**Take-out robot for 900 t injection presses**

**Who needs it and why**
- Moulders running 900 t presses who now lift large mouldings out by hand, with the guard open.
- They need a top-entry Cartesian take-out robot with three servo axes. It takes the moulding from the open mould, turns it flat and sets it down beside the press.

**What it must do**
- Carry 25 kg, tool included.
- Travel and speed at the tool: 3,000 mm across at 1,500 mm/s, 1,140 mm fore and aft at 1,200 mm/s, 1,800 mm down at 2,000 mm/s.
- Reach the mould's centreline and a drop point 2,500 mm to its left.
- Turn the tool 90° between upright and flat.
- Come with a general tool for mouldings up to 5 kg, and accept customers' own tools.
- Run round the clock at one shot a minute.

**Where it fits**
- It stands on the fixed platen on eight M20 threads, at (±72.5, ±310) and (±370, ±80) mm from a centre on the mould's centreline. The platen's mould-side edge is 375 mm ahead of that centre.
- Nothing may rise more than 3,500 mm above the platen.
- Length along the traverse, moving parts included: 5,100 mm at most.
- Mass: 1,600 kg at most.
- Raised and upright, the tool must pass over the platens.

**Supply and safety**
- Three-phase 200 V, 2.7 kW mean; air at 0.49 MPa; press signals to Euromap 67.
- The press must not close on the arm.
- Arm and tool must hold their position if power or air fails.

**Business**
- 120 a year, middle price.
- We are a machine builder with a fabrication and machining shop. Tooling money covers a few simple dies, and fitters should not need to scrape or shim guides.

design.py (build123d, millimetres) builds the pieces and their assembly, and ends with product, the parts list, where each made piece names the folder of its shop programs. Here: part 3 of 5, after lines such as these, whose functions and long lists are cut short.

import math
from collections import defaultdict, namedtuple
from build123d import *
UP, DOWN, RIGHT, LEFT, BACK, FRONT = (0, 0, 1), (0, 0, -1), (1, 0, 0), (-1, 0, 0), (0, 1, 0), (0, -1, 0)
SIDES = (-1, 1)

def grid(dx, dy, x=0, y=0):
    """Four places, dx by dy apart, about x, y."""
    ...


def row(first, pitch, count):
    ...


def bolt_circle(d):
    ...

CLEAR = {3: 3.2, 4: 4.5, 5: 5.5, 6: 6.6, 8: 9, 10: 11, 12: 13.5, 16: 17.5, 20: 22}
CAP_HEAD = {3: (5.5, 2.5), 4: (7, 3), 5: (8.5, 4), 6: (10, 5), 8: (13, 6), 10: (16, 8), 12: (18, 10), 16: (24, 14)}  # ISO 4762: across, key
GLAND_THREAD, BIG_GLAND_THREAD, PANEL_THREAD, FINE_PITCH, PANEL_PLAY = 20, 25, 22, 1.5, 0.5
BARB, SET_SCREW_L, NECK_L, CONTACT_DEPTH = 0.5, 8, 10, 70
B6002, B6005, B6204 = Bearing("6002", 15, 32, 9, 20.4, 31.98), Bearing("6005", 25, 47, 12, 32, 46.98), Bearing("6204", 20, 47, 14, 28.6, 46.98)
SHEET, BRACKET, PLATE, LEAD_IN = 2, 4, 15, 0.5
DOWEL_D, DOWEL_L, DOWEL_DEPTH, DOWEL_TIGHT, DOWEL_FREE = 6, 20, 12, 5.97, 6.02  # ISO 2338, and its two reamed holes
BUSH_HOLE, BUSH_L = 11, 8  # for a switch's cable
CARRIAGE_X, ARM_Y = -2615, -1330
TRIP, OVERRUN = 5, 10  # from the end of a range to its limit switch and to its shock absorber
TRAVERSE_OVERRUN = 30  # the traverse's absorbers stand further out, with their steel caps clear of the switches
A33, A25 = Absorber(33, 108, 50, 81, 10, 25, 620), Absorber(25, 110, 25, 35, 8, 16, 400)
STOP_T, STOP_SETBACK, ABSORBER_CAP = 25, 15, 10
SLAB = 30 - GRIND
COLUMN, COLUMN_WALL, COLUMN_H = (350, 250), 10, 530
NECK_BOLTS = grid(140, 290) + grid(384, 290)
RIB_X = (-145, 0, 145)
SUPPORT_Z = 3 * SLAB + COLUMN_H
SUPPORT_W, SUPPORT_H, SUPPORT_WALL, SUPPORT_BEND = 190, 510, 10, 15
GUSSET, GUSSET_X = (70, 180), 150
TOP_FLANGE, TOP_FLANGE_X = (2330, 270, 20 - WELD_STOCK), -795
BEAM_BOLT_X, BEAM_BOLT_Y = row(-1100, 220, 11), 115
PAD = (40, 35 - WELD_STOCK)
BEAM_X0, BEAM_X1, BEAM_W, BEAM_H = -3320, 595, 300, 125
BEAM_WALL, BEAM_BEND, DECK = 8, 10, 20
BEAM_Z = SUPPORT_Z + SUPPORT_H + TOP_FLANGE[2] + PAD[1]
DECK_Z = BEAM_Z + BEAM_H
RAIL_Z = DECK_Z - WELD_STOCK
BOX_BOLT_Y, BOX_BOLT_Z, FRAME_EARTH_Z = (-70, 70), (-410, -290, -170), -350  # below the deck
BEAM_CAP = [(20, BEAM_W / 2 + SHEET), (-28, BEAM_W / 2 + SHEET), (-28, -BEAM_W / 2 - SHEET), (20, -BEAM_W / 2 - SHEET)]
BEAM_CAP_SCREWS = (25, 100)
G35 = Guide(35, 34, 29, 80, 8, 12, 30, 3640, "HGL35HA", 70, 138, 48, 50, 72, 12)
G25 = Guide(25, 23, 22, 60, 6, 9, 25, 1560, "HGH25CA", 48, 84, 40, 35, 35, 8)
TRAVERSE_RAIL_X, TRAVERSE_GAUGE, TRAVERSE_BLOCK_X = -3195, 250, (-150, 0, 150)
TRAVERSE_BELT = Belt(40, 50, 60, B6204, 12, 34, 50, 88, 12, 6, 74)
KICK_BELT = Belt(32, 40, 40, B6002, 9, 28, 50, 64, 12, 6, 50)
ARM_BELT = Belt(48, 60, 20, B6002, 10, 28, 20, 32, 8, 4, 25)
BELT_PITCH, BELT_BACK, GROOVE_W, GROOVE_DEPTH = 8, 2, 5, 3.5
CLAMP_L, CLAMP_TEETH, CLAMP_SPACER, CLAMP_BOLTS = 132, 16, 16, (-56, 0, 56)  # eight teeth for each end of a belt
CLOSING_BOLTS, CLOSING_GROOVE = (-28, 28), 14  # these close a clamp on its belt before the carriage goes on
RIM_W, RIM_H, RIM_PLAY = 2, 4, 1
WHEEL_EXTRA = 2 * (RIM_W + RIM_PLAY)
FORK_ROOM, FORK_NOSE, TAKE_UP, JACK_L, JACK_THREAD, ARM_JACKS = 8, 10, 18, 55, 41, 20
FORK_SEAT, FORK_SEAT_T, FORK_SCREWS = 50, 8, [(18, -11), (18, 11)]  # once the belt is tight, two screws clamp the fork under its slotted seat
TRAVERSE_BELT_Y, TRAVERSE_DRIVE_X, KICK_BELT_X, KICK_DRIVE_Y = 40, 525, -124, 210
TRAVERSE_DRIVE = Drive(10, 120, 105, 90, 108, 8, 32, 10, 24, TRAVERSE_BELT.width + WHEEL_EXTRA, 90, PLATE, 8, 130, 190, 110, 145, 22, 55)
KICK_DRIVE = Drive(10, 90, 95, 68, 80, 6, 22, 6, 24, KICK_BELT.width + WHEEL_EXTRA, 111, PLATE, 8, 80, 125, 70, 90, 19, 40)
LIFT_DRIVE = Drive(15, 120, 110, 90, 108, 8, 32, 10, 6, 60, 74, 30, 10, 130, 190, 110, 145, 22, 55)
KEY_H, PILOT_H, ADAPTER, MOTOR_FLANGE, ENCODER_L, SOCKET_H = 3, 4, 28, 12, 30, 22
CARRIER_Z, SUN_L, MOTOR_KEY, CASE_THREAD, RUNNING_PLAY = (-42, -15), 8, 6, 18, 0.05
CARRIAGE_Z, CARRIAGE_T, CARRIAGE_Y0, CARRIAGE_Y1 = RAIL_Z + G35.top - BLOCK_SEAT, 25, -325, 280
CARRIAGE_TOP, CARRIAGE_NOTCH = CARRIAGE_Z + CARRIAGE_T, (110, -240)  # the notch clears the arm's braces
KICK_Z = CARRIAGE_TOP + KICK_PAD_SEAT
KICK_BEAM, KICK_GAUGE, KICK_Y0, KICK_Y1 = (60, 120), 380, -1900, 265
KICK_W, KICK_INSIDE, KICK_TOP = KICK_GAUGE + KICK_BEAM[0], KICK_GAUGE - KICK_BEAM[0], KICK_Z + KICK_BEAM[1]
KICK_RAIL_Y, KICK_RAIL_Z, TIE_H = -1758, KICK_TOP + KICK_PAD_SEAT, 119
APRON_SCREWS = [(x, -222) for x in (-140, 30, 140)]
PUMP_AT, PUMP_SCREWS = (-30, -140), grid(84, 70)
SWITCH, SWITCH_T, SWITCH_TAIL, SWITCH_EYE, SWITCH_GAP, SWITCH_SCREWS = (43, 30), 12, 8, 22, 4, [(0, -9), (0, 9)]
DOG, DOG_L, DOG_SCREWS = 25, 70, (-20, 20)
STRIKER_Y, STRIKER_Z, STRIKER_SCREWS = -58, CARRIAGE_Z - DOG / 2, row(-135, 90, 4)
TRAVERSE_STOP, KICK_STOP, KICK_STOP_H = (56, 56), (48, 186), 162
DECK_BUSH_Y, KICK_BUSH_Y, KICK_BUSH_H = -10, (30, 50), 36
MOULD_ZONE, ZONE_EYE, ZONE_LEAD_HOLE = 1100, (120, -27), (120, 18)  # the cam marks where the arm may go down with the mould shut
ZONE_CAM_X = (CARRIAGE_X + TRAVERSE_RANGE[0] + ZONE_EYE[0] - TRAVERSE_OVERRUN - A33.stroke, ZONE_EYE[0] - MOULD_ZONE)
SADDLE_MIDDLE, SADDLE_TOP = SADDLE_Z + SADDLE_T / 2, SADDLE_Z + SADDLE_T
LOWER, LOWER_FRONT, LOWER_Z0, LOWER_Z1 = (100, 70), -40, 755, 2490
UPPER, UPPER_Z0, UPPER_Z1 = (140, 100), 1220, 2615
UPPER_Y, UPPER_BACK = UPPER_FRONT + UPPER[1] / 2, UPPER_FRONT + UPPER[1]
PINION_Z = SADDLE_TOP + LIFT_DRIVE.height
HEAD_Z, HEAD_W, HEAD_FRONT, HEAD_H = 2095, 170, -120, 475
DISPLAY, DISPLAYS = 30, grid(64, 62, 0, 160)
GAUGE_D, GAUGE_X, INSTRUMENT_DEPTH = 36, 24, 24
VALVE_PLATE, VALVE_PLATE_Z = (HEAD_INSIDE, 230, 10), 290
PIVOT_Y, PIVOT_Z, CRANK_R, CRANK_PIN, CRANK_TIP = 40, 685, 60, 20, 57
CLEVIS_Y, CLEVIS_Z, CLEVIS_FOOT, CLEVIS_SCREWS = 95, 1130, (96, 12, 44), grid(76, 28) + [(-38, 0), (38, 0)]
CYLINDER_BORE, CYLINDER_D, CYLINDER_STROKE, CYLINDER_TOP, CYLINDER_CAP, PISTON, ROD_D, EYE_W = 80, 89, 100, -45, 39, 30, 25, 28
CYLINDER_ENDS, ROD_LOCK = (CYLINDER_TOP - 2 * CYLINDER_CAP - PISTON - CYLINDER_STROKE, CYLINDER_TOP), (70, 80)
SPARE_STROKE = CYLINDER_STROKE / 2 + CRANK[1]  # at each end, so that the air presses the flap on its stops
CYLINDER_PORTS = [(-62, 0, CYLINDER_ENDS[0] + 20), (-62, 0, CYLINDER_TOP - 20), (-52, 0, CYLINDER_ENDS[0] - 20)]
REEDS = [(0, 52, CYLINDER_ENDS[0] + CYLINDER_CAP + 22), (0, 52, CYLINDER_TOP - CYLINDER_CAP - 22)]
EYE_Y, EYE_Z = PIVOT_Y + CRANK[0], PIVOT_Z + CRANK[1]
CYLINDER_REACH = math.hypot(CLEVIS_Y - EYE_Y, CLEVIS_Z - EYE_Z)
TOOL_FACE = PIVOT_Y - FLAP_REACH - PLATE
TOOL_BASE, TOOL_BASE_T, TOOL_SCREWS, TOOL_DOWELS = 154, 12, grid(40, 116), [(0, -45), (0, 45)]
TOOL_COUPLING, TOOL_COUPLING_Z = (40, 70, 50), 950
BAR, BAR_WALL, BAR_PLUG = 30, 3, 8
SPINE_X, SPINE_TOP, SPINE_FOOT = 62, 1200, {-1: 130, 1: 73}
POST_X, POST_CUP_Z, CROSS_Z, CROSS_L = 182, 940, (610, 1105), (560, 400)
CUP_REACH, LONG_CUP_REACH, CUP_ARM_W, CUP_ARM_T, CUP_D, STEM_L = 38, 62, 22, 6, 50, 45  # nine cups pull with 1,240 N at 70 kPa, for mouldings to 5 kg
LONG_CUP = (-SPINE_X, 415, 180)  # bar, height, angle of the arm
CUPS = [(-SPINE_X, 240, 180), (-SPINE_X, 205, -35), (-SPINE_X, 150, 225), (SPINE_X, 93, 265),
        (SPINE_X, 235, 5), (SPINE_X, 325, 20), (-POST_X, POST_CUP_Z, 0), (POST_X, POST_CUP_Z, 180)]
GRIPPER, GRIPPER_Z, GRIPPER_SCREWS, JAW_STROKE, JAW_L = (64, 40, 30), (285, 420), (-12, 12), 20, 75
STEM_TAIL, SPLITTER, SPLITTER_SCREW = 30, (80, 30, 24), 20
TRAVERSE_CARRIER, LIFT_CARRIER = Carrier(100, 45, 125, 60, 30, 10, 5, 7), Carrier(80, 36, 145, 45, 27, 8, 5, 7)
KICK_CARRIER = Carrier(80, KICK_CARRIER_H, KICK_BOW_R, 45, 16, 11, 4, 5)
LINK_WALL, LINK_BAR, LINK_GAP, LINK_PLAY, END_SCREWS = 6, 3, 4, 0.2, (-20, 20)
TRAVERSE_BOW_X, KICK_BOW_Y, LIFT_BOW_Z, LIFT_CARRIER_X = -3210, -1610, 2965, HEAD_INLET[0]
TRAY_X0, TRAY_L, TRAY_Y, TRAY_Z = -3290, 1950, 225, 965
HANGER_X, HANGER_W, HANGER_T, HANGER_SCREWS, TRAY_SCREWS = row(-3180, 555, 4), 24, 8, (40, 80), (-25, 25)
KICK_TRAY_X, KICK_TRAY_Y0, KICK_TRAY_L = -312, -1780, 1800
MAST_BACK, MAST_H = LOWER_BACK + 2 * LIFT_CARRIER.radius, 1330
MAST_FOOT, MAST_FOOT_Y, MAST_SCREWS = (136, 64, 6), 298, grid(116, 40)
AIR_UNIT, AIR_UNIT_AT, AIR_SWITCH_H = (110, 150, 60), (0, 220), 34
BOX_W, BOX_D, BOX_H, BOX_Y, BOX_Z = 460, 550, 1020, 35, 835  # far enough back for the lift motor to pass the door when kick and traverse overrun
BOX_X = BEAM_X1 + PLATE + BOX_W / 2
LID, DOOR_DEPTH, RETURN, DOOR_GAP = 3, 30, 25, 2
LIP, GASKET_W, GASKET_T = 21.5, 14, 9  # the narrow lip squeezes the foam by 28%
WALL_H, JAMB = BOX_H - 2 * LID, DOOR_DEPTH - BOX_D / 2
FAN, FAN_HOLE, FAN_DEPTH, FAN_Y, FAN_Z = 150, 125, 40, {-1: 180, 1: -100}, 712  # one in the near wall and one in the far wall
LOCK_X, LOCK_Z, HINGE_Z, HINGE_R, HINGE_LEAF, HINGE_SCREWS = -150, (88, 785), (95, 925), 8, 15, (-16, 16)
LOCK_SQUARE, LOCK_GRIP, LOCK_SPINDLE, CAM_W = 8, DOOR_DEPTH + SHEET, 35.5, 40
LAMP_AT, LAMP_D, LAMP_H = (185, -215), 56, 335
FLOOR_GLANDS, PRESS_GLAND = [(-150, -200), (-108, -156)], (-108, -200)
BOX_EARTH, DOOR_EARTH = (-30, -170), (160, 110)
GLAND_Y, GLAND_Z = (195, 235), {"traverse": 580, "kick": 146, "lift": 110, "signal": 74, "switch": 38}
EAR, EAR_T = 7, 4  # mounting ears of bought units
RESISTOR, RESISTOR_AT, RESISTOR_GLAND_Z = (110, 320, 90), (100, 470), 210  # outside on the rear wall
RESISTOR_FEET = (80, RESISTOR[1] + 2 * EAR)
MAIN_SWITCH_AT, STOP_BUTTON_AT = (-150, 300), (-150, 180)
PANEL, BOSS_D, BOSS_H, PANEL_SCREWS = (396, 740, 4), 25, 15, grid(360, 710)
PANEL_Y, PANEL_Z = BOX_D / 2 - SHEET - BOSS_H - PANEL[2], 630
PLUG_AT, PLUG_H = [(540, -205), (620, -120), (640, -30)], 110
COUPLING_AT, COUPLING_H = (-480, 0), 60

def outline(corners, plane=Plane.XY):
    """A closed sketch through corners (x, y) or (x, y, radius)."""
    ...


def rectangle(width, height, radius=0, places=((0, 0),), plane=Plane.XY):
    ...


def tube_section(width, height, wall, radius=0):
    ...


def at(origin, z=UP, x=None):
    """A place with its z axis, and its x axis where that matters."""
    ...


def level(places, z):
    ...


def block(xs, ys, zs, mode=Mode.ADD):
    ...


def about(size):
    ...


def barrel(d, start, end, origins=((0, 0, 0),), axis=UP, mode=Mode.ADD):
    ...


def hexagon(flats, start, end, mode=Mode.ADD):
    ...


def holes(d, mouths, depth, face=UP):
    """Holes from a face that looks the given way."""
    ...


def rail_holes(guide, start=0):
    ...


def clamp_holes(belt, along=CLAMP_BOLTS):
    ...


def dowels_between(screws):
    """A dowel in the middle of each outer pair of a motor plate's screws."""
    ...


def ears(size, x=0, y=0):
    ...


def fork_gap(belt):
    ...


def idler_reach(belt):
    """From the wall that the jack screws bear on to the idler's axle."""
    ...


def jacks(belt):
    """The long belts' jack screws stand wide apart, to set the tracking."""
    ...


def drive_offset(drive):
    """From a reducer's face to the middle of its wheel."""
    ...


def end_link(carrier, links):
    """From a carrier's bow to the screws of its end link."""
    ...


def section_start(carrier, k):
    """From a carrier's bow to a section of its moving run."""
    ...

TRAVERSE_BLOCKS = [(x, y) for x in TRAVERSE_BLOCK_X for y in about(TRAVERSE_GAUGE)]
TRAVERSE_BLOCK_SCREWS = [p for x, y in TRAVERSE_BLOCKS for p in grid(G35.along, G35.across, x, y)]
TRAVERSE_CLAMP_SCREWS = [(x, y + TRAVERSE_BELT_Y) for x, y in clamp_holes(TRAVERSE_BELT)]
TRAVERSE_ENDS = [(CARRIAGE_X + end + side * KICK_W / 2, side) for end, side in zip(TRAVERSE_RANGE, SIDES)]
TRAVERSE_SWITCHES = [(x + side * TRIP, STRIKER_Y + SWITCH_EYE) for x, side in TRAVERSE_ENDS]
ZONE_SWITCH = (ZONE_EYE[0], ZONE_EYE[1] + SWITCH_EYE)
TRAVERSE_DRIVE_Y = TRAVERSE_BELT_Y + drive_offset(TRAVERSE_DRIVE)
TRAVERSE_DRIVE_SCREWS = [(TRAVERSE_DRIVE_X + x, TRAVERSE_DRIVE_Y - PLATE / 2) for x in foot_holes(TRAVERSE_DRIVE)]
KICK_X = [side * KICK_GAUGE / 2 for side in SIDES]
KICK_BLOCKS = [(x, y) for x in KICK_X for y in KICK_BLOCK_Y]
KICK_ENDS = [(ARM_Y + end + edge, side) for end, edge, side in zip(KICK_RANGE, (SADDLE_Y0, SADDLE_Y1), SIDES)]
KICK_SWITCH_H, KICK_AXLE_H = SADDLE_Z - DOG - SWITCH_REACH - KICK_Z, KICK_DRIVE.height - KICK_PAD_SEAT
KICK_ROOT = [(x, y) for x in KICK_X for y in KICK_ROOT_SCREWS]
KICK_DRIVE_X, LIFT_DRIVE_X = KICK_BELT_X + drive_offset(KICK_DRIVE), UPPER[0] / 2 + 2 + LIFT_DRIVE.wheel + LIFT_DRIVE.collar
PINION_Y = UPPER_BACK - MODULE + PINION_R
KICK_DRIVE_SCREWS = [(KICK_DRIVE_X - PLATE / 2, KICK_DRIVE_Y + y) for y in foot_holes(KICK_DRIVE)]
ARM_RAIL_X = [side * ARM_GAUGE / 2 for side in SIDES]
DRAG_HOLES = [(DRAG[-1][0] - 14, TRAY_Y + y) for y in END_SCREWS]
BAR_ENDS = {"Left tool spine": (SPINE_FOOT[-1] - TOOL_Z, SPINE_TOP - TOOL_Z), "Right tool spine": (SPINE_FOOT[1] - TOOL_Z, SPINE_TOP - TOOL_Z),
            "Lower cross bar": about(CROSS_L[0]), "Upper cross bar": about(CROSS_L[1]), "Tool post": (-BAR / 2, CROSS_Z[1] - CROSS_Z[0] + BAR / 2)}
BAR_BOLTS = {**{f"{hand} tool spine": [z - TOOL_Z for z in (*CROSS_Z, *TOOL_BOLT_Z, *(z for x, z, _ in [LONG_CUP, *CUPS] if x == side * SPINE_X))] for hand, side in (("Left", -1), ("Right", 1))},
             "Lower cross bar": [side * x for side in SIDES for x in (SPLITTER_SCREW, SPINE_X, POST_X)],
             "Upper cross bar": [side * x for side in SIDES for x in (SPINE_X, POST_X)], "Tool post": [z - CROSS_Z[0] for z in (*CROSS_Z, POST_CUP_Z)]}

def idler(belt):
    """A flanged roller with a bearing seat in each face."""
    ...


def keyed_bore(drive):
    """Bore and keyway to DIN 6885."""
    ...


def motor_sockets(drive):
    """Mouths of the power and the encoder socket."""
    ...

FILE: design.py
def motor_case(drive):
    """Its flange lies on z = 0, with the shaft toward +z."""
    back, corner = ENCODER_L - drive.motor_l, drive.flange - drive.motor_circle / math.sqrt(2) + CAP_HEAD[drive.bolt][0] + 3
    with BuildPart() as piece:
        extrude(rectangle(drive.flange, drive.flange, 8), back)
        extrude(rectangle(corner, corner, 7, grid(drive.flange, drive.flange), Plane.XY.offset(-MOTOR_FLANGE)), back, mode=Mode.SUBTRACT)
        barrel(drive.motor_pilot, 0, PILOT_H)
        barrel(0.8 * drive.flange, -drive.motor_l, back)  # encoder
        barrel(24, -drive.flange / 2, 0, motor_sockets(drive), BACK)
        barrel(drive.motor_shaft + RUNNING_PLAY, back, PILOT_H, mode=Mode.SUBTRACT)
        barrel(0.55 * drive.flange + 1, back + 15 - RUNNING_PLAY, RUNNING_PLAY - 20, mode=Mode.SUBTRACT)
        holes(CLEAR[drive.bolt], level(bolt_circle(drive.motor_circle), 0), MOTOR_FLANGE)
    return piece.part


def motor_rotor(drive):
    back = ENCODER_L - drive.motor_l
    with BuildPart() as piece:
        barrel(drive.motor_shaft, back + 1, drive.motor_shaft_l)
        barrel(0.55 * drive.flange, back + 15, -20)
        block((0, drive.motor_shaft / 2 + 2.5), about(MOTOR_KEY), (PILOT_H + 4, drive.motor_shaft_l - 3))  # key
    return piece.part


def cut_teeth(belt):
    """Round HTD grooves between a pulley's flanges."""
    with BuildSketch() as grooves:
        with PolarLocations(belt.radius, belt.teeth):
            SlotOverall(2 * GROOVE_DEPTH, GROOVE_W)
    extrude(grooves.sketch, belt.width / 2 + RIM_PLAY, both=True, mode=Mode.SUBTRACT)


def drive_pulley(belt, drive):
    with BuildPart() as piece:
        barrel(2 * belt.radius, *about(drive.wheel))
        for side in SIDES:
            barrel(2 * (belt.radius + RIM_H), side * (drive.wheel / 2 - RIM_W), side * drive.wheel / 2)
        cut_teeth(belt)
        keyed_bore(drive)
    return piece.part


def make_telescope_idler():
    with BuildPart() as piece:
        add(idler(ARM_BELT))
        cut_teeth(ARM_BELT)
    return piece.part

def belt_loop(belt, span):
    with BuildPart() as piece:
        with BuildSketch():
            with Locations((span / 2, 0)):
                SlotCenterToCenter(span, 2 * (belt.radius + BELT_BACK))
                SlotCenterToCenter(span, 2 * belt.radius, mode=Mode.SUBTRACT)
        extrude(amount=belt.width / 2, both=True)
    return piece.part


def shock_absorber(absorber):
    """The face of its cap lies on z = 0, and its threaded body toward +z."""
    with BuildPart() as piece:
        barrel(absorber.cap, 0, ABSORBER_CAP)
        barrel(absorber.rod, ABSORBER_CAP, absorber.reach)
        barrel(absorber.thread, absorber.reach, absorber.reach + absorber.body)
    return piece.part


def make_proximity_switch():
    with BuildPart() as piece:
        extrude(rectangle(*SWITCH, 2, [(SWITCH[0] / 2 - SWITCH_TAIL, 0)]), SWITCH_T)
        holes(CLEAR[4], level(SWITCH_SCREWS, SWITCH_T), SWITCH_T)
    return piece.part


def make_grease_pump():
    with BuildPart() as piece:
        extrude(rectangle(100, 86, 6), 8)
        extrude(rectangle(66, 80, 8), 70)
        revolve(outline([(0, 70), (46, 70), (46, 185, 20), (18, 245), (18, 268, 4), (0, 268)], Plane.XZ), Axis.Z)  # reservoir
        holes(CLEAR[6], level(PUMP_SCREWS, 8), 8)
    return piece.part


# ---------------------------------------------------------------- bought: cable carriers

def carrier_links(carrier, band, joints, middles, inset=0, wall=LINK_WALL, sunk=0):
    """Side bands notched at each joint, and two cross bars a link."""
    inside, edge, bar = carrier.width / 2 - inset - wall, carrier.height / 2 - inset - sunk, min(wall, LINK_BAR)
    with BuildSketch() as sides:
        add(band)
        with Locations(*joints):
            with Locations((0, -carrier.height / 2), (0, carrier.height / 2)):
                Rectangle(LINK_GAP, 0.55 * carrier.height, mode=Mode.SUBTRACT)
    with BuildSketch() as bars:
        with Locations(*middles):
            with Locations((0, bar / 2 - edge), (0, edge - bar / 2)):
                Rectangle(0.4 * carrier.pitch, bar)
    for start in (-inside - wall, inside):
        extrude(Pos(0, 0, start) * sides.sketch, wall, dir=UP)
    extrude(bars.sketch, inside, both=True)


def carrier_end(carrier, links, y):
    """The closed end link, with its threads."""
    x = end_link(carrier, links)
    extrude(at((x, y, 0), RIGHT) * tube_section(carrier.height, carrier.width, LINK_WALL), carrier.pitch / 2, both=True)
    for side in SIDES:
        holes(6, [(x, y + side * carrier.height / 2, z) for z in END_SCREWS], LINK_WALL, (0, side, 0))


def carrier_run(carrier):
    """The origin is the middle of the bow; both runs lead toward +x."""
    length, y = carrier.fixed * carrier.pitch, -carrier.radius
    with BuildPart() as piece:
        carrier_links(carrier, rectangle(length, carrier.height, 0, [(length / 2 - carrier.pitch, y)]), [Pos(x, y) for x in row(0, carrier.pitch, carrier.fixed)],
                      [Pos(x, y) for x in row(-carrier.pitch / 2, carrier.pitch, carrier.fixed)], sunk=LINK_BAR)
        carrier_end(carrier, carrier.fixed, y)
    return piece.part


def carrier_section(carrier, k):
    """Links of the moving run: the first section leaves the bow, and the last has the end link."""
    layer, share, r = LINK_WALL / carrier.sections, k / (carrier.sections - 1), carrier.radius
    start, length = section_start(carrier, k), carrier.section * carrier.pitch
    first, last = start + LINK_GAP / 2 * (share > 0), start + length - LINK_GAP / 2 * (share < 1)
    with BuildPart() as piece:
        carrier_links(carrier, rectangle(last - first, carrier.height - 2 * k * layer, 0, [((first + last) / 2, r)]),
                      [Pos(x, r) for x in row(start, carrier.pitch, carrier.section + 1)],
                      [Pos(x, r) for x in row(start + carrier.pitch / 2, carrier.pitch, carrier.section)], k * layer, layer - LINK_PLAY)
        if share == 1:
            carrier_end(carrier, carrier.moving, r)
    return piece.part


def carrier_bow(carrier):
    r, half = carrier.radius, carrier.height / 2
    step = math.degrees(carrier.pitch / r)
    count = int(math.degrees(math.acos(-(r - half) / (r + half))) / step)
    with BuildSketch() as band:
        Circle(r + half)
        Circle(r - half, mode=Mode.SUBTRACT)
        add(outline([(0, 2 * r), (-2 * r, 2 * r), (-2 * r, half + LINK_PLAY - r), (-r / 3, half + LINK_PLAY - r), (0, 0)]), mode=Mode.INTERSECT)
    leg = carrier_section(carrier, 0)
    with BuildPart() as piece:
        carrier_links(carrier, band.sketch, [Rot(0, 0, a) * Pos(0, r) for a in row(0, step, count)], [Rot(0, 0, a) * Pos(0, r) for a in row(step / 2, step, count)])
        add(leg)
    return piece.part


# ---------------------------------------------------------------- bought: pneumatics

def make_wrist_cylinder():
    """Hangs from its pin at the origin, with the rod toward -z."""
    bottom, top = CYLINDER_ENDS
    tongue = fork_gap(ARM_BELT) - 0.4
    with BuildPart() as piece:
        barrel(CYLINDER_D - 3, bottom, top)
        barrel(CYLINDER_D, bottom, bottom + CYLINDER_CAP)
        barrel(CYLINDER_D, top - CYLINDER_CAP, top)
        extrude(outline([(-18, top), (18, top), (18, 18, 17), (-18, 18, 17)], Plane.YZ), tongue / 2, both=True)
        barrel(ROD_LOCK[0], bottom - ROD_LOCK[1], bottom)  # springs clamp the rod; air frees it only for a flip
        barrel(18, -20, 0, CYLINDER_PORTS, LEFT)  # flow controls, and the lock's port
        for _, y, z in REEDS:
            block(about(10), (CYLINDER_BORE / 2 + 1, y), (z - 13, z + 13))
        barrel(CYLINDER_BORE, bottom + CYLINDER_CAP, top - CYLINDER_CAP, mode=Mode.SUBTRACT)
        holes(ROD_D + RUNNING_PLAY, [(0, 0, bottom - ROD_LOCK[1])], CYLINDER_CAP + ROD_LOCK[1], DOWN)
        holes(B6002.bore + RUNNING_PLAY, [(tongue / 2, 0, 0)], tongue, RIGHT)
    return piece.part


def make_wrist_cylinder_rod():
    piston, eye = CYLINDER_ENDS[0] + CYLINDER_CAP + SPARE_STROKE, (0, 0, -CYLINDER_REACH)
    with BuildPart() as piece:
        barrel(CYLINDER_BORE - RUNNING_PLAY, piston, piston + PISTON)
        barrel(ROD_D, 15 - CYLINDER_REACH, piston)
        hexagon(32, 40 - CYLINDER_REACH, 58 - CYLINDER_REACH)
        barrel(46, *about(EYE_W), [eye], RIGHT)
        barrel(CRANK_PIN + RUNNING_PLAY, *about(EYE_W), [eye], RIGHT, Mode.SUBTRACT)
    return piece.part


def eared_case(size, radius=3):
    """A case on z = 0, with a mounting ear above and below."""
    width, height, depth = size
    extrude(rectangle(width, height, radius), depth)
    extrude(rectangle(min(width, 24) - 4, height + 4 * EAR, 3), EAR_T)
    holes(CLEAR[4], level(ears(size), EAR_T), EAR_T)


def valve_bank(size, stations):
    width, height, depth = size
    with BuildPart() as piece:
        eared_case(size)
        with Locations((0, 0, depth)):
            with GridLocations(width / stations, 0, stations - 1, 1):
                Box(2, height, depth, mode=Mode.SUBTRACT)
    return piece.part


def make_air_unit():
    width, height, depth = AIR_UNIT
    with BuildPart() as piece:
        eared_case((30, height, 6))
        block(about(width), (0, 40), (0, depth))
        barrel(42, -85, 0, [(x, 0, depth / 2 + 4) for x in about(width / 2)], BACK)  # bowls
        barrel(34, 40, 75, [(width / 4, 0, depth / 2 + 4)], BACK)  # regulator's knob
        barrel(36, depth, depth + 8, [(width / 4, 20, 0)])  # gauge
        block((-width / 2 + 8, -width / 2 + 38), (40, 40 + AIR_SWITCH_H), (10, 40))  # pressure switch
    return piece.part


def make_tool_coupling():
    width, height, depth = TOOL_COUPLING
    with BuildPart() as piece:
        eared_case(TOOL_COUPLING)
        extrude(Pos(0, 0, 0.6 * depth) * tube_section(width, height, 1.5), 1, mode=Mode.SUBTRACT)
        barrel(22, depth, depth + 10)  # locking knob
    return piece.part


def barbs(half, width):
    """Two catches that snap behind a sheet whose face is z = 0."""
    for side in SIDES:
        extrude(outline([(side * (half - 2), -SHEET), (side * (half + BARB), -SHEET), (side * (half - 2), -SHEET - 12)], Plane.XZ), width / 2, both=True)


def make_vacuum_switch():
    with BuildPart() as piece:
        extrude(rectangle(DISPLAY + 4, DISPLAY + 4, 2), 4)
        block(about(24), (-4, 12), (3.5, 4), Mode.SUBTRACT)  # display
        barrel(5, 4, 5, [(x, -10, 0) for x in (-9, 0, 9)])  # keys
        extrude(rectangle(DISPLAY - 0.2, DISPLAY - 0.2, 1), -INSTRUMENT_DEPTH)
        barbs(DISPLAY / 2, 8)
    return piece.part


def make_pressure_gauge():
    with BuildPart() as piece:
        barrel(GAUGE_D + 4, 0, 5)
        holes(GAUGE_D - 2, [(0, 0, 5)], 1)
        barrel(GAUGE_D - 0.2, -INSTRUMENT_DEPTH, 0)
        barbs(GAUGE_D / 2, 4)
    return piece.part


def grommet(hole, wall=SHEET):
    with BuildPart() as piece:
        barrel(hole + 6, 0, 2)
        barrel(hole, -wall, 0)
        barrel(hole + 3 * BARB, -wall - 2, -wall)
        holes(hole - 6, [(0, 0, 2)], wall + 4)
    return piece.part


def make_cable_bush():
    with BuildPart() as piece:
        barrel(BUSH_HOLE + 4, 0, 2)
        barrel(BUSH_HOLE + 0.5, -BUSH_L, 0)
        holes(5, [(0, 0, 2)], BUSH_L + 2)
    return piece.part


def make_tube_plug():
    inside = BAR - 2 * BAR_WALL + 0.04
    with BuildPart() as piece:
        extrude(rectangle(BAR, BAR, 2), 3)
        extrude(rectangle(inside, inside, 1), -BAR_PLUG)
    return piece.part


def make_cup_stem():
    with BuildPart() as piece:
        barrel(10, -STEM_TAIL, 0)
        hexagon(14, 0, 5)
        barrel(11, 5, STEM_L)
        revolve(outline([(0, STEM_L), (3, STEM_L), (3, STEM_L + 8.4), (3.7, STEM_L + 8.4), (2.6, STEM_L + 12), (0, STEM_L + 12)], Plane.XZ), Axis.Z)  # barbed nipple
        barrel(3, -STEM_TAIL, STEM_L + 12, mode=Mode.SUBTRACT)
    return piece.part


def make_suction_cup():
    r = CUP_D / 2
    with BuildPart() as piece:
        revolve(outline([(3, 0), (8, 0), (8, 7), (r - 2, 12), (10, 17), (r, 25), (r - 2, 25), (7, 17), (r - 6, 12), (3, 8)], Plane.XZ), Axis.Z)
    return piece.part


def make_vacuum_splitter():
    with BuildPart() as piece:
        extrude(rectangle(*SPLITTER[:2], 2), SPLITTER[2])
        holes(6, [(side * SPLITTER_SCREW, 0, 0) for side in SIDES], 12, DOWN)
    return piece.part


def make_sprue_gripper():
    """Screwed on by its face x = 0; the jaws point along z."""
    length, height, depth = GRIPPER
    with BuildPart() as piece:
        extrude(rectangle(length, height, 3, [(-length / 2, 0)]), depth / 2, both=True)
        block((4 - length, 12 - length), about(14), (depth / 2, JAW_L))  # fixed jaw
        block((12 - length, 28 - length + JAW_STROKE), about(20.1), (-0.05, 8.05), Mode.SUBTRACT)
        block((12 - length, 20 - length + JAW_STROKE), about(14.1), (8, depth / 2), Mode.SUBTRACT)
        holes(6, [(0, y, 0) for y in GRIPPER_SCREWS], 12, RIGHT)
    return piece.part


def make_sprue_gripper_slide():
    face = 12 - GRIPPER[0] + JAW_STROKE
    with BuildPart() as piece:
        block((face, face + 16), about(20), (0, 8))
        block((face, face + 8), about(14), (8, JAW_L))
    return piece.part


# ---------------------------------------------------------------- bought: electrics and box fittings

def switchgear(size):
    """A unit with a row of terminal screws on a step at each end."""
    width, height, depth = size
    count = max(width // 15, 2)
    with BuildPart() as piece:
        eared_case(size)
        for side in SIDES:
            block(about(width), (side * (height / 2 - 14), side * height / 2), (0.75 * depth, depth), Mode.SUBTRACT)
            holes(5, [(x, side * (height / 2 - 7), 0.75 * depth) for x in row(-5.5 * (count - 1), 11, count)], 3)
    return piece.part


def amplifier(size):
    width, height, depth = size
    with BuildPart() as piece:
        eared_case(size)
        for z in row(15, 14, 8):
            block((width / 2 - 16, width / 2), about(height), (z, z + 10), Mode.SUBTRACT)  # cooling fins
        extrude(rectangle(14, 34, 2, [(12 - width / 2, y) for y in (-55, -10, 35)], Plane.XY.offset(depth)), 8)  # plugs
    return piece.part


def make_braking_resistor():
    width, height, depth = RESISTOR
    with BuildPart() as piece:
        extrude(rectangle(width, height, 3), depth)
        extrude(rectangle(width, height + 4 * EAR, 3), EAR_T)
        extrude(rectangle(width - 20, 6, 0, [(0, y) for y in row(20 - height / 2, 20, 15)], Plane.XY.offset(depth)), -SHEET, mode=Mode.SUBTRACT)  # slots of its cage
        holes(CLEAR[4], level(grid(*RESISTOR_FEET), EAR_T), EAR_T)
    return piece.part


def make_filter_fan():
    with BuildPart() as piece:
        extrude(rectangle(FAN, FAN, 6), 8)
        extrude(rectangle(FAN - 20, 7, 0, [(0, y) for y in row(-60, 12, 11)], Plane.XY.offset(8)), -8, mode=Mode.SUBTRACT)  # louvres
        extrude(rectangle(FAN_HOLE - 0.2, FAN_HOLE - 0.2, 3), -FAN_DEPTH)
        barrel(FAN_HOLE - 10, -FAN_DEPTH, 0, mode=Mode.SUBTRACT)
        barrel(45, -FAN_DEPTH, -8)  # hub
        for size in ((FAN_HOLE - 6, 6), (6, FAN_HOLE - 6)):
            extrude(rectangle(*size, plane=Plane.XY.offset(-FAN_DEPTH)), 4)  # struts
        barbs(FAN_HOLE / 2, 20)
    return piece.part


def cable_gland(thread):
    with BuildPart() as piece:
        barrel(thread + 4, 5, thread + 4)
        fillet(piece.edges().sort_by(Axis.Z)[-1], 4)
        hexagon(thread + 5, 0, 5)
        barrel(thread, -NECK_L, 0)
        barrel(thread - 8, -NECK_L, thread + 4, mode=Mode.SUBTRACT)
    return piece.part


def make_signal_lamp():
    r = LAMP_D / 2
    with BuildPart() as piece:
        revolve(outline([(0, 0), (20, 0), (20, 8), (11, 16), (11, 150), (r, 175), (r, LAMP_H, 8), (0, LAMP_H)], Plane.XZ), Axis.Z)
        barrel(PANEL_THREAD, -NECK_L, 0)
    return piece.part


def switch_neck():
    """The thread through the wall, and a bead that the contact block clips over."""
    barrel(PANEL_THREAD, -NECK_L, 0)
    barrel(18, -NECK_L - 4, -NECK_L)
    barrel(18 + 2 * BARB, -NECK_L - 8, -NECK_L - 4)


def contact_block(width):
    root = -NECK_L - 16
    with BuildPart() as piece:
        extrude(rectangle(width, width, 3, plane=Plane.XY.offset(-CONTACT_DEPTH)), CONTACT_DEPTH + root)
        barrel(14, root, -NECK_L - 8)
        for side in SIDES:
            clip = [(9.6, root), (11.2, root), (11.2, -NECK_L), (10, -NECK_L), (9, -NECK_L - 4), (9.6, -NECK_L - 4)]
            extrude(outline([(side * x, z) for x, z in clip], Plane.XZ), 3, both=True)
    return piece.part


def make_stop_button():
    with BuildPart() as piece:
        revolve(outline([(0, 0), (15, 0), (15, 10), (10, 10), (10, 18), (20, 18), (20, 32, 8), (0, 32)], Plane.XZ), Axis.Z)
        switch_neck()
    return piece.part


def make_main_switch():
    with BuildPart() as piece:
        extrude(rectangle(64, 64, 5), 6)
        barrel(46, 6, 16)
        extrude(rectangle(12, 52, 4, plane=Plane.XY.offset(16)), 16)
        switch_neck()
    return piece.part


def make_mains_plug():
    with BuildPart() as piece:
        revolve(outline([(0, 0), (25, 0), (25, 36), (31, 36), (29, 80), (14, 95), (12, PLUG_H), (0, PLUG_H)], Plane.XZ), Axis.Z)
    return piece.part


def make_press_plug():
    with BuildPart() as piece:
        extrude(rectangle(56, 82, 8), PLUG_H - 30)
        barrel(28, PLUG_H - 30, PLUG_H)
    return piece.part


def make_pendant_plug():
    with BuildPart() as piece:
        barrel(34, 0, 30)
        barrel(26, 30, PLUG_H - 30)
        barrel(16, PLUG_H - 30, PLUG_H)
    return piece.part


def make_air_coupling():
    with BuildPart() as piece:
        hexagon(24, 0, 25)
        barrel(19, 25, COUPLING_H)
        barrel(9, 0, COUPLING_H, mode=Mode.SUBTRACT)
    return piece.part


def make_door_gasket():
    """At its free thickness, about the middle of the door."""
    width, height = (size - 2 * RETURN - SHEET + GASKET_W for size in (BOX_W, BOX_H))
    with BuildPart() as piece:
        extrude(tube_section(width, height, GASKET_W), GASKET_T)
    return piece.part


def hinge_leaf(side):
    """About its pin; the leaf lies on x = -HINGE_R, on that side in y."""
    with BuildPart() as piece:
        block((-HINGE_R, 4 - HINGE_R), (side * (HINGE_R + 0.5), side * (HINGE_LEAF + 9)), about(50))
        for ends in ([(-25, -10.1), (10.1, 25)] if side > 0 else [about(20)]):
            barrel(2 * HINGE_R - 1, *ends)
            block((-HINGE_R, 4 - HINGE_R), (side * 2, side * HINGE_LEAF), ends)
        barrel(6 if side > 0 else 6.1, *about(50), mode=Mode.ADD if side > 0 else Mode.SUBTRACT)
        holes(CLEAR[4], [(-HINGE_R, side * HINGE_LEAF, z) for z in HINGE_SCREWS], 4, LEFT)
    return piece.part


def make_lock_housing():
    with BuildPart() as piece:
        barrel(28, 0, 5)
        barrel(PANEL_THREAD, -2 * NECK_L, 0)
        barrel(12.1, -2 * NECK_L, 5, mode=Mode.SUBTRACT)
    return piece.part


def make_lock_spindle():
    with BuildPart() as piece:
        barrel(12, -LOCK_GRIP, 5)
        barrel(18, 5, 7)
        barrel(18, -LOCK_GRIP, -2 * NECK_L - 0.1)
        block(about(LOCK_SQUARE), about(LOCK_SQUARE), (-LOCK_SPINDLE, 14))  # for the cam and the key
        holes(5, [(0, 0, -LOCK_SPINDLE)], NECK_L, DOWN)
    return piece.part


def make_lock_cam():
    with BuildPart() as piece:
        extrude(rectangle(78, CAM_W, 4, [(-30, 0)]), -BRACKET)
        for side in SIDES:  # ramps that draw the door onto its gasket
            extrude(outline([(side * 3, 0), (side * CAM_W / 2, 0), (side * CAM_W / 2, -3)], Plane.YZ.offset(-55)), 15, both=True, mode=Mode.SUBTRACT)
        extrude(rectangle(LOCK_SQUARE + 0.1, LOCK_SQUARE + 0.1), -BRACKET, mode=Mode.SUBTRACT)
    return piece.part


# ---------------------------------------------------------------- where each copy sits, in the order of assembly

PLACES, BODIES, JOINS, SCREWS = defaultdict(list), {"frame": []}, [], {}
WORLD, CARRIAGE, ARM, BOX = Location(), Pos(CARRIAGE_X, 0, 0), Pos(CARRIAGE_X, ARM_Y, 0), Pos(BOX_X, BOX_Y, BOX_Z)
ON_HEAD, ON_PANEL = ARM * Pos(0, 0, HEAD_Z), BOX * at((0, PANEL_Y, PANEL_Z), FRONT)
ON_VALVE_PLATE = ON_HEAD * at((0, LOWER_FRONT - VALVE_PLATE[2], VALVE_PLATE_Z), FRONT)
TRAVERSE_AXLE_Z, KICK_AXLE_Z = BEAM_Z + BEAM_WALL + TRAVERSE_DRIVE.height, KICK_Z + KICK_AXLE_H
TRAVERSE_IDLER_X, KICK_IDLER_Y = BEAM_X0 + idler_reach(TRAVERSE_BELT), KICK_Y0 + idler_reach(KICK_BELT)
ARM_IDLER_Z = (UPPER_Z0 + idler_reach(ARM_BELT), UPPER_Z1 - idler_reach(ARM_BELT))
DRIVES = {"Traverse": TRAVERSE_DRIVE, "Kick": KICK_DRIVE, "Lift": LIFT_DRIVE}
REDUCER_AT = {"Traverse": at((TRAVERSE_DRIVE_X, TRAVERSE_DRIVE_Y, TRAVERSE_AXLE_Z), FRONT),
              "Kick": CARRIAGE * at((KICK_DRIVE_X, KICK_DRIVE_Y, KICK_AXLE_Z), LEFT, FRONT),
              "Lift": ARM * at((LIFT_DRIVE_X, PINION_Y, PINION_Z), LEFT, FRONT)}
MOTOR_AT = {axis: REDUCER_AT[axis] * Pos(0, 0, -drive.length) for axis, drive in DRIVES.items()}  # the lift motor's sockets point up, clear of the control box
IDLER_AT = {"traverse idler": at((TRAVERSE_IDLER_X, TRAVERSE_BELT_Y, TRAVERSE_AXLE_Z), FRONT),
            "kick idler": CARRIAGE * at((KICK_BELT_X, KICK_IDLER_Y, KICK_AXLE_Z), RIGHT),
            "bottom idler": ARM * at((0, UPPER_Y, ARM_IDLER_Z[0]), RIGHT, UP),
            "top idler": ARM * at((0, UPPER_Y, ARM_IDLER_Z[1]), RIGHT, DOWN)}
CARRIERS = {"Traverse": (TRAVERSE_CARRIER, "frame", "carriage"), "Kick": (KICK_CARRIER, "carriage", "kick carriage"), "Lift": (LIFT_CARRIER, "kick carriage", "lower stage")}
BOW_AT = {"Traverse": at((TRAVERSE_BOW_X, TRAY_Y, TRAY_Z + SHEET + TRAVERSE_CARRIER.height / 2 + TRAVERSE_CARRIER.radius), FRONT),
          "Kick": CARRIAGE * at((KICK_TRAY_X, KICK_BOW_Y, KICK_Z + SHEET + KICK_CARRIER.height / 2 + KICK_CARRIER.radius), RIGHT),
          "Lift": ARM * at((LIFT_CARRIER_X, MAST_BACK - LIFT_CARRIER.height / 2 - LIFT_CARRIER.radius, LIFT_BOW_Z), LEFT, DOWN)}
CYLINDER_AT = ARM * at((0, CLEVIS_Y, CLEVIS_Z), (0, CLEVIS_Y - EYE_Y, CLEVIS_Z - EYE_Z))
TRAVERSE_ABSORBER_AT = [at((x + side * TRAVERSE_OVERRUN, STRIKER_Y, STRIKER_Z), (side, 0, 0), (0, side, 0)) for x, side in TRAVERSE_ENDS]
KICK_ABSORBER_AT = [CARRIAGE * at(((KICK_INSIDE - KICK_STOP[0]) / 2, y + side * OVERRUN, SADDLE_MIDDLE), (0, side, 0), (-side, 0, 0)) for y, side in KICK_ENDS]
SPINE_Y = TOOL_FACE - TOOL_BASE_T - BAR / 2
SPINE_FRONT, CROSS_FRONT = SPINE_Y - BAR / 2, SPINE_Y - 1.5 * BAR
HOLDER_AT = [ARM * at((x, SPINE_FRONT, z), FRONT) * Rot(0, 0, angle) for x, z, angle in [LONG_CUP, *CUPS]]
STEM_AT = [place * Pos(CUP_REACH if k else LONG_CUP_REACH, 0, CUP_ARM_T) for k, place in enumerate(HOLDER_AT)]
GRIPPER_AT = [ARM * at((SPINE_X - BAR / 2, SPINE_Y, z), FRONT) for z in GRIPPER_Z]
CROSSINGS = [(side * x, z) for side in SIDES for x in (SPINE_X, POST_X) for z in CROSS_Z]
HINGE_AT = [BOX * Pos(BOX_W / 2 + HINGE_R, JAMB, z) for z in HINGE_Z]
LOCK_AT = [BOX * at((LOCK_X, -BOX_D / 2, z), FRONT) for z in LOCK_Z]
WALL_GLAND_AT = [BOX * at((-BOX_W / 2, y, z), LEFT) for z in GLAND_Z.values() for y in GLAND_Y]
FLOOR_GLAND_AT, PRESS_GLAND_AT = [BOX * at((x, y, 0), DOWN) for x, y in FLOOR_GLANDS], BOX * at((*PRESS_GLAND, 0), DOWN)
ON_REAR_WALL, REAR_GLAND_AT = (BOX * at((RESISTOR_AT[0], BOX_D / 2, z), BACK, LEFT) for z in (RESISTOR_AT[1], RESISTOR_GLAND_Z))
EARTH_BOSS = {"box": BOX * Pos(*BOX_EARTH, LID), "door": BOX * at((DOOR_EARTH[0], SHEET - BOX_D / 2, DOOR_EARTH[1]), BACK), "beam": at((BEAM_X1 + PLATE, 0, DECK_Z + FRAME_EARTH_Z), RIGHT)}
MAIN_SWITCH, STOP_BUTTON = (BOX * at((BOX_W / 2, *place), RIGHT) for place in (MAIN_SWITCH_AT, STOP_BUTTON_AT))


def point(place, local=(0, 0, 0)):
    return [round(v, 3) for v in (place * Pos(*local)).position]


def way_of(place, local=UP):
    return [round(v, 4) for v in (place * Pos(*local)).position - place.position]


def placed(piece, body, places):
    """Notes copies of a piece on a body, and gives their names."""
    names = []
    for place in places if isinstance(places, list) else [places]:
        PLACES[piece].append(place)
        names.append(f"{piece}-{len(PLACES[piece])}")
    BODIES.setdefault(body, []).extend(names)
    return names


def step(names, way=None, travel=60, path=None, **how):
    return {"put": names, **({"path": path} if path else {"from": list(way), "travel": travel} if way else {}), **how}


def put(piece, body, places, way=None, travel=60, path=None, **joins):
    """One step; weld=[...], press=[...] and the like name what the copies are joined to."""
    names = placed(piece, body, places)
    JOINS.extend([name, other, kind] for kind, others in joins.items() for other in others for name in names)
    return step(names, way, travel, path)


def last(piece):
    return f"{piece}-{len(PLACES[piece])}"


def screws(size, length, body, frame, heads, face=UP, kind="Cap", travel=None, path=None):
    """Short screws stretch too little to stay tight, and are locked."""
    piece = f"{kind} screw M{size}x{length}" + (", thread lock" if length < 3.5 * size else "")
    SCREWS[piece] = f"{'ISO4762' if kind == 'Cap' else 'ISO7380'} M{size}x{length}"
    return put(piece, body, [frame * at(head, face) for head in heads], way_of(frame, face), travel or length + 2, path)


def buttons(size, length, body, frame, heads, face=UP):
    return screws(size, length, body, frame, heads, face, "Button")


def nuts(piece, body, places, grip, travel=50, path=None):
    """Nuts behind what stands at places."""
    return put(piece, body, [place * at((0, 0, -grip), DOWN) for place in places], way_of(places[0], DOWN), travel, path)


def group(name, *steps):
    return {"group": name, "steps": list(steps)}


def drive_unit(axis, body, wheel, dowels):
    drive, place, motor, shaft, rotor = DRIVES[axis], REDUCER_AT[axis], MOTOR_AT[axis], f"{axis.lower()} shaft", f"{axis.lower()} rotor"
    out, end = way_of(place), drive.collar + drive.wheel
    return group(
        f"{axis.lower()} drive",
        step(placed(f"{axis} reducer", body, place) + placed(f"{axis} reducer output", shaft, place) + placed(f"{axis} reducer input", rotor, motor * Pos(0, 0, drive.length))),
        put(f"{axis} motor plate", body, place * at((0, 0, drive.plate), DOWN, LEFT), out, end + 5),
        *[put("Dowel", body, foot * Pos(0, 0, DOWEL_DEPTH - DOWEL_L), DOWN, 20, press=[f"{axis} motor plate-1"]) for foot in dowels],
        screws(drive.bolt, drive.plate + 10, body, place, level(bolt_circle(drive.circle), drive.plate)),
        put(wheel, shaft, place * Pos(0, 0, drive_offset(drive)), out, drive.wheel + 5),
        put("Shaft end plate", shaft, place * Pos(0, 0, end), out),
        screws(8, 20, shaft, place, [(0, 0, end + BRACKET)]),
        step(placed(f"{axis} servomotor", body, motor) + placed(f"{axis} rotor", rotor, motor), way_of(place, DOWN)),
        screws(drive.bolt, 25, body, motor, level(bolt_circle(drive.motor_circle), -MOTOR_FLANGE), DOWN))


def bearing_step(bearing, place, inner_body, outer_body, seat, journal=None):
    """The outer ring is pressed into its seat, and the inner ring onto a journal that turns."""
    names = placed(f"Bearing {bearing.name} inner ring", inner_body, place) + placed(f"Bearing {bearing.name} outer ring", outer_body, place)
    JOINS.extend([name, other, "press"] for name, other in zip(names, (journal, seat)) if other)
    return step(names, way_of(place), 20)


def set_screws(body, frame, tips, face):
    return put("Set screw, thread lock", body, [frame * at(tip, face) * Pos(0, 0, SET_SCREW_L) for tip in tips], way_of(frame, face), 30)


def idler_unit(name, kind, belt, body):
    place, bearing, half = IDLER_AT[name], belt.bearing, (belt.width + WHEEL_EXTRA) / 2
    steps = [put(f"{kind} idler", name, place)]
    for face in (place, place * Rot(180, 0, 0)):
        steps.append(bearing_step(bearing, face * Pos(0, 0, half - bearing.width), body, name, last(f"{kind} idler")))
        steps.append(put(f"Spacer {bearing.name}", body, face * Pos(0, 0, half), way_of(face)))
    return group(name, *steps,
                 put(f"{kind} fork", body, place * Rot(90, 0, 0), way_of(place, LEFT), 100),
                 put(f"{kind} axle", body, place, way_of(place), 110),
                 set_screws(body, place, [(bearing.bore / 2, 0, (fork_gap(belt) + belt.ear) / 2)], RIGHT))


def fork_seat(name, belt):
    return IDLER_AT[name] * at((-idler_reach(belt), belt.fork_h / 2, 0), BACK)


def jack_screws(name, belt, body, wall):
    place = IDLER_AT[name]
    return put("Jack screw, thread lock", body, [place * at((-idler_reach(belt) - wall, 0, z), LEFT) for z in jacks(belt)], way_of(place, LEFT))


def tensioner_steps(name, belt, body):
    """The fork slides under its seat; the jack screws draw it back, and two screws clamp it there."""
    seat = fork_seat(name, belt)
    return [step([f"@{name}"], path=[way_of(seat, (FORK_SEAT - TAKE_UP + 2, 0, 0)), [0, 0, 100]]),
            jack_screws(name, belt, body, PLATE),
            screws(8, 30, body, seat, [(TAKE_UP + x, y, FORK_SEAT_T) for x, y in FORK_SCREWS])]


def clamp_steps(kind, belt, clamps, loop):
    """clamps: {body: the face that its spacer is screwed to}. The belt is laid into the grooves and each clamp is closed, all in the open."""
    return [*[put(f"{kind} belt clamp", body, place * at((0, 0, CLAMP_SPACER + BELT_BACK), DOWN), way_of(place, DOWN)) for body, place in clamps.items()],
            step(placed(f"{kind} belt", *loop), in_place="threaded"),
            *[each for body, place in clamps.items() for each in (
                put(f"{kind} clamp spacer", body, place, way_of(place, DOWN)),
                screws(belt.bolt, 20, body, place, level(clamp_holes(belt, CLOSING_BOLTS), belt.bolt + 1), DOWN))]]


def guide_steps(guide, kind, body, places):
    """One rail after the other, the first against its shoulder."""
    return [each for place in places for each in (
        put(f"{kind} rail", body, place, way_of(place)),
        screws(guide.bolt, guide.screw, body, place, [(x, 0, guide.height - guide.sink) for x in rail_holes(guide)]))]


def arm_blocks(body, y, heights, way, travel=60):
    return put("Arm block", body, [ARM * at((x, y, z), BACK, (0, 0, side)) for x, side in zip(ARM_RAIL_X, SIDES) for z in heights], way, travel)


def absorber_steps(absorber, body, places, face, way=UP):
    """Each is screwed in from the given way, and locked by a nut on the face that lies so far behind its cap."""
    return [each for place in places for each in (
        put(f"Shock absorber M{absorber.thread}", body, place, way_of(place, way), face + 10),
        put(f"Lock nut M{absorber.thread}", body, place * at((0, 0, face), way), way_of(place, way), absorber.body + 20))]


def switch_steps(body, places, piece="Limit switch"):
    return [put(piece, body, places, way_of(places[0]), 10),
            screws(4, 20, body, WORLD, [point(place, p) for place in places for p in level(SWITCH_SCREWS, SWITCH_T)], way_of(places[0]))]


def carrier_sections(axis):
    """(piece, body, share of the moving end's travel) of the bow, and of the links between it and the end."""
    count = CARRIERS[axis][0].sections - 1
    names = [f"{axis} carrier {part}" for part in ("bow", "links A", "links B", "links C")[:count]]
    return [(name, name.lower(), (1 + k / count) / 2) for k, name in enumerate(names)]


def carrier_steps(axis, side=1):
    """side: the moving end is screwed by its outer (1) or its inner face."""
    (carrier, fixed, moving), place = CARRIERS[axis], BOW_AT[axis]
    half, parts = carrier.height / 2, [(f"{axis} carrier run", fixed), *carrier_sections(axis), (f"{axis} carrier end", moving)]
    # A carrier is laid into its tray as one limp chain and bent to its bow
    return [step([name for piece, body, *_ in parts for name in placed(piece, body, place)], in_place="threaded"),
            buttons(6, 10, fixed, place, [(end_link(carrier, carrier.fixed), -carrier.radius - half - SHEET, z) for z in END_SCREWS], FRONT),
            buttons(6, 10, moving, place, [(end_link(carrier, carrier.moving), carrier.radius + side * (half + BRACKET), z) for z in END_SCREWS], (0, side, 0))]


def bar_unit(name, bar, place, side_bolts=()):
    """A tool bar with its sleeves and end plugs."""
    seat = BAR / 2 - BAR_WALL
    return group(name, put(bar, "flap", place),
                 put("Bolt sleeve", "flap", [place * at((0, seat, z), FRONT) for z in BAR_BOLTS[bar]], FRONT, BAR),
                 *[put("Bolt sleeve", "flap", place * at((seat, 0, z), LEFT), LEFT, BAR) for z in side_bolts],
                 *[put("Tube plug", "flap", place * at((0, 0, end), way), way_of(place, way), 15, press=[last(bar)]) for end, way in zip(BAR_ENDS[bar], (DOWN, UP))])


def hinge_holes(side, x):
    return [(x, JAMB + side * HINGE_LEAF, z + s) for z in HINGE_Z for s in HINGE_SCREWS]


DECKS = ("Beam deck-1", "Drive deck-1")
WELDMENTS = [
    put("Pedestal foot", "frame", WORLD),
    put("Pedestal column", "frame", Pos(0, 0, SLAB), UP, weld=["Pedestal foot-1"]),
    put("Pedestal head", "frame", Pos(0, 0, SLAB + COLUMN_H), UP, weld=["Pedestal column-1"]),
    *[put("Pedestal rib", "frame", [at((x, side * COLUMN[1] / 2, SLAB), (side, 0, 0), (0, side, 0)) for x in RIB_X], (0, side, 0), 280,
          weld=["Pedestal foot-1", "Pedestal column-1", "Pedestal head-1"]) for side in SIDES],
    *[put("Pedestal rib", "frame", at((side * COLUMN[0] / 2, 0, SLAB), (0, -side, 0), (side, 0, 0)), (side, 0, 0), 280,
          weld=["Pedestal foot-1", "Pedestal column-1", "Pedestal head-1"]) for side in SIDES],
    group("support",
          put("Support foot", "frame", Pos(0, 0, SUPPORT_Z - SLAB)),
          put("Support back", "frame", at((0, SUPPORT_W / 2, SUPPORT_Z), FRONT), UP, weld=["Support foot-1"]),
          put("Support belly", "frame", at((0, 0, SUPPORT_Z), FRONT), FRONT, 300, weld=["Support foot-1", "Support back-1"]),
          put("Support heel", "frame", at((0, 0, SUPPORT_Z), FRONT), FRONT, 300, weld=["Support foot-1", "Support back-1"]),
          put("Support front", "frame", at((0, SUPPORT_WALL - SUPPORT_W / 2, SUPPORT_Z), FRONT), FRONT, 120, weld=["Support foot-1", "Support belly-1", "Support heel-1"]),
          *[put("Support gusset", "frame", [at((x, side * SUPPORT_W / 2, SUPPORT_Z), (side, 0, 0), (0, side, 0)) for x in about(2 * GUSSET_X)], (0, side, 0), 100,
                weld=["Support foot-1", wall]) for side, wall in zip(SIDES, ("Support front-1", "Support back-1"))],
          put("Support flange", "frame", Pos(TOP_FLANGE_X, 0, SUPPORT_Z + SUPPORT_H), UP, weld=["Support front-1", "Support back-1", "Support belly-1", "Support heel-1"])),

    group("beam",
          put("Beam channel", "frame", at((BEAM_X0, 0, BEAM_Z), RIGHT)),
          put("Beam deck", "frame", Pos(0, 0, DECK_Z - DECK), UP, weld=["Beam channel-1"]),
          put("Drive deck", "frame", Pos(0, 0, DECK_Z - DECK), UP, weld=["Beam channel-1", "Beam deck-1"]),
          put("Beam pad", "frame", [at((TOP_FLANGE_X, side * BEAM_BOLT_Y, BEAM_Z - PAD[1] / 2), RIGHT) for side in SIDES], DOWN, weld=["Beam channel-1"]),
          put("Beam bulkhead", "frame", at((BEAM_X0 - PLATE, 0, BEAM_Z), RIGHT), LEFT, weld=["Beam channel-1", "Beam deck-1"]),
          put("Beam end flange", "frame", at((BEAM_X1, 0, DECK_Z), RIGHT), RIGHT, weld=["Beam channel-1", "Drive deck-1"]),
          put("Fork seat", "frame", fork_seat("traverse idler", TRAVERSE_BELT), UP, weld=["Beam bulkhead-1"]),
          *[put("Traverse stop", "frame", place * Pos(0, 0, A33.reach + STOP_SETBACK), UP, weld=[plate]) for place, plate in zip(TRAVERSE_ABSORBER_AT, DECKS)],
          put("Zone cam", "frame", at((ZONE_CAM_X[0], ZONE_EYE[1], DECK_Z + DOG / 2), RIGHT), UP, weld=["Beam deck-1"]),
          put("Tapped boss", "frame", EARTH_BOSS["beam"], RIGHT, weld=["Beam end flange-1"])),
    group("kick frame",
          put("Rear tie", "carriage", CARRIAGE * at((0, KICK_Y1 + PLATE, KICK_Z), FRONT)),
          *[put(piece, "carriage", CARRIAGE * at((x, 0, KICK_Z + KICK_BEAM[1] / 2), BACK), FRONT, weld=["Rear tie-1"])
            for piece, x in zip(("Left kick beam", "Right kick beam"), KICK_X)],
          put("Front tie", "carriage", CARRIAGE * at((0, KICK_Y0, KICK_Z), FRONT), FRONT, weld=["Left kick beam-1", "Right kick beam-1"]),
          *[put(pad, "carriage", CARRIAGE * at((x, y, z), UP, BACK), way, weld=[beam]) for beam, x in zip(("Left kick beam-1", "Right kick beam-1"), KICK_X)
            for pad, y, z, way in (("Kick rail pad", KICK_RAIL_Y, KICK_TOP, UP), ("Kick foot pad", 0, CARRIAGE_TOP, DOWN))],
          put("Fork seat", "carriage", fork_seat("kick idler", KICK_BELT), UP, weld=["Front tie-1"]),
          put("Kick stop", "carriage", [place * Pos(0, 0, A25.reach + STOP_SETBACK) for place in KICK_ABSORBER_AT], LEFT, weld=["Right kick beam-1"])),
    group("mast",
          put("Mast foot", "kick carriage", ARM * Pos(LIFT_CARRIER_X, MAST_FOOT_Y, SADDLE_TOP)),
          put("Carrier mast", "kick carriage", ARM * Pos(LIFT_CARRIER_X, MAST_BACK, SADDLE_TOP + MAST_FOOT[2]), UP, weld=["Mast foot-1"])),
    group("head",
          put("Head front", "lower stage", ON_HEAD),
          *[put("Head side", "lower stage", ON_HEAD * at((side * (HEAD_W - SHEET) / 2, 0, 0), RIGHT), (side, 0, 0), weld=["Head front-1"]) for side in SIDES]),
    group("box",
          put("Box floor", "frame", BOX),
          put("Tapped boss", "frame", EARTH_BOSS["box"], UP, weld=["Box floor-1"]),
          put("Box far wall", "frame", BOX, UP, weld=["Box floor-1"]),
          put("Tapped boss", "frame", [ON_PANEL * Pos(x, y, -PANEL[2] - BOSS_H) for x, y in PANEL_SCREWS], FRONT, 560, weld=["Box far wall-1"]),
          put("Box near wall", "frame", BOX, LEFT, weld=["Box floor-1", "Box far wall-1"]),
          put("Box roof", "frame", BOX * Pos(0, 0, BOX_H - LID), UP, weld=["Box near wall-1", "Box far wall-1"]),
          *[put("Box sill", "frame", BOX * at((0, 0, BOX_H / 2), way), FRONT, weld=[lid]) for way, lid in ((RIGHT, "Box floor-1"), (LEFT, "Box roof-1"))]),
]

TRAVERSE_AXIS = [
    step(["@support"], UP),
    *[screws(16, 55, "frame", WORLD, [(x, y, SUPPORT_Z) for x, y in NECK_BOLTS if y * side > 0], path=[[0, 0, 60], [0, 100 * side, 0]]) for side in SIDES],
    step(["@beam"], UP, 400),
    screws(12, 40, "frame", WORLD, [(TOP_FLANGE_X + x, side * BEAM_BOLT_Y, SUPPORT_Z + SUPPORT_H) for x in BEAM_BOLT_X for side in SIDES], DOWN),
    *guide_steps(G35, "Traverse", "frame", [Pos(TRAVERSE_RAIL_X, y, RAIL_Z) for y in about(TRAVERSE_GAUGE)]),
    put("Traverse block", "carriage", [CARRIAGE * Pos(x, y, RAIL_Z) for x, y in TRAVERSE_BLOCKS], LEFT, 810),
    drive_unit("Traverse", "frame", "Traverse pulley", [Pos(x, y, BEAM_Z + BEAM_WALL) for x, y in dowels_between(TRAVERSE_DRIVE_SCREWS)]),
    step(["@traverse drive"], UP, 150),
    screws(8, 25, "frame", WORLD, level(TRAVERSE_DRIVE_SCREWS, BEAM_Z), DOWN),
    idler_unit("traverse idler", "Traverse", TRAVERSE_BELT, "frame"),
    *tensioner_steps("traverse idler", TRAVERSE_BELT, "frame"),
    *clamp_steps("Traverse", TRAVERSE_BELT, {"carriage": CARRIAGE * at((0, TRAVERSE_BELT_Y, CARRIAGE_Z), DOWN)}, ("frame", IDLER_AT["traverse idler"])),
    put("Tray hanger", "frame", [at((x, BEAM_W / 2, TRAY_Z), RIGHT) for x in HANGER_X], BACK),
    screws(8, 16, "frame", WORLD, [(x, BEAM_W / 2 + HANGER_T, BEAM_Z + z) for x in HANGER_X for z in HANGER_SCREWS], BACK),
    put("Traverse tray", "frame", at((TRAY_X0, TRAY_Y, TRAY_Z), RIGHT), BACK, 160),
    buttons(5, 10, "frame", WORLD, [(x, TRAY_Y + y, TRAY_Z + SHEET) for x in HANGER_X for y in TRAY_SCREWS]),
    put("Beam cap", "frame", Pos(BEAM_X0, 0, BEAM_Z), LEFT),
    *[buttons(5, 10, "frame", WORLD, [(BEAM_X0 - PLATE / 2, side * BEAM_CAP[0][1], BEAM_Z + z) for z in BEAM_CAP_SCREWS], (0, side, 0)) for side in SIDES],
    *switch_steps("frame", [at((x, y, DECK_Z), UP, FRONT) for x, y in TRAVERSE_SWITCHES]),
    *[put("Cable bush", "frame", Pos(x, DECK_BUSH_Y, DECK_Z), UP, press=[plate]) for (x, _), plate in zip(TRAVERSE_SWITCHES, DECKS)],
    *absorber_steps(A33, "frame", TRAVERSE_ABSORBER_AT, A33.reach + STOP_SETBACK + STOP_T),
]

KICK_AXIS = [
    group("carriage",
          put("Traverse plate", "carriage", CARRIAGE * Pos(0, 0, CARRIAGE_Z)),
          put("Striker bar", "carriage", CARRIAGE * Pos(0, STRIKER_Y, STRIKER_Z), DOWN),
          screws(8, 40, "carriage", CARRIAGE, [(x, STRIKER_Y, CARRIAGE_TOP) for x in STRIKER_SCREWS]),
          *switch_steps("carriage", [CARRIAGE * at((*ZONE_SWITCH, CARRIAGE_Z), DOWN, FRONT)], "Safety switch"),
          put("Cable bush", "carriage", CARRIAGE * Pos(*ZONE_LEAD_HOLE, CARRIAGE_TOP), UP, press=["Traverse plate-1"]),
          put("Drag bracket", "carriage", CARRIAGE * at((0, TRAY_Y, CARRIAGE_Z), FRONT), DOWN),
          screws(6, 16, "carriage", CARRIAGE, level(DRAG_HOLES, CARRIAGE_Z - BRACKET), DOWN)),
    step(["@carriage"], UP, 120),
    screws(G35.bolt, 20, "carriage", CARRIAGE, level(TRAVERSE_BLOCK_SCREWS, CARRIAGE_TOP - 12)),
    screws(6, 55, "carriage", CARRIAGE, level(TRAVERSE_CLAMP_SCREWS, CARRIAGE_TOP)),
    step(["@kick frame"], UP),
    *[screws(8, 40, "carriage", CARRIAGE, [(x, y, CARRIAGE_Z) for x, y in KICK_ROOT if y * side > 0], DOWN, path=[[0, 0, -60], [0, 250 * side, 0]]) for side in SIDES],
    drive_unit("Kick", "carriage", "Kick pulley", [CARRIAGE * Pos(x, y, CARRIAGE_TOP) for x, y in dowels_between(KICK_DRIVE_SCREWS)]),
    step(["@kick drive"], UP, 150),
    screws(8, 40, "carriage", CARRIAGE, level(KICK_DRIVE_SCREWS, CARRIAGE_Z), DOWN),
    put("Carriage apron", "carriage", CARRIAGE * at((0, 0, CARRIAGE_Z), RIGHT), DOWN, 200),
    buttons(5, 10, "carriage", CARRIAGE, level(APRON_SCREWS, CARRIAGE_Z - SHEET), DOWN),
    *guide_steps(G25, "Kick", "carriage", [CARRIAGE * at((x, KICK_RAIL_Y, KICK_RAIL_Z), UP, BACK) for x in KICK_X]),
    put("Kick block", "kick carriage", [ARM * at((x, y, KICK_RAIL_Z), UP, BACK if x < 0 else FRONT) for x, y in KICK_BLOCKS], BACK, 1170),
    idler_unit("kick idler", "Kick", KICK_BELT, "carriage"),
    *tensioner_steps("kick idler", KICK_BELT, "carriage"),
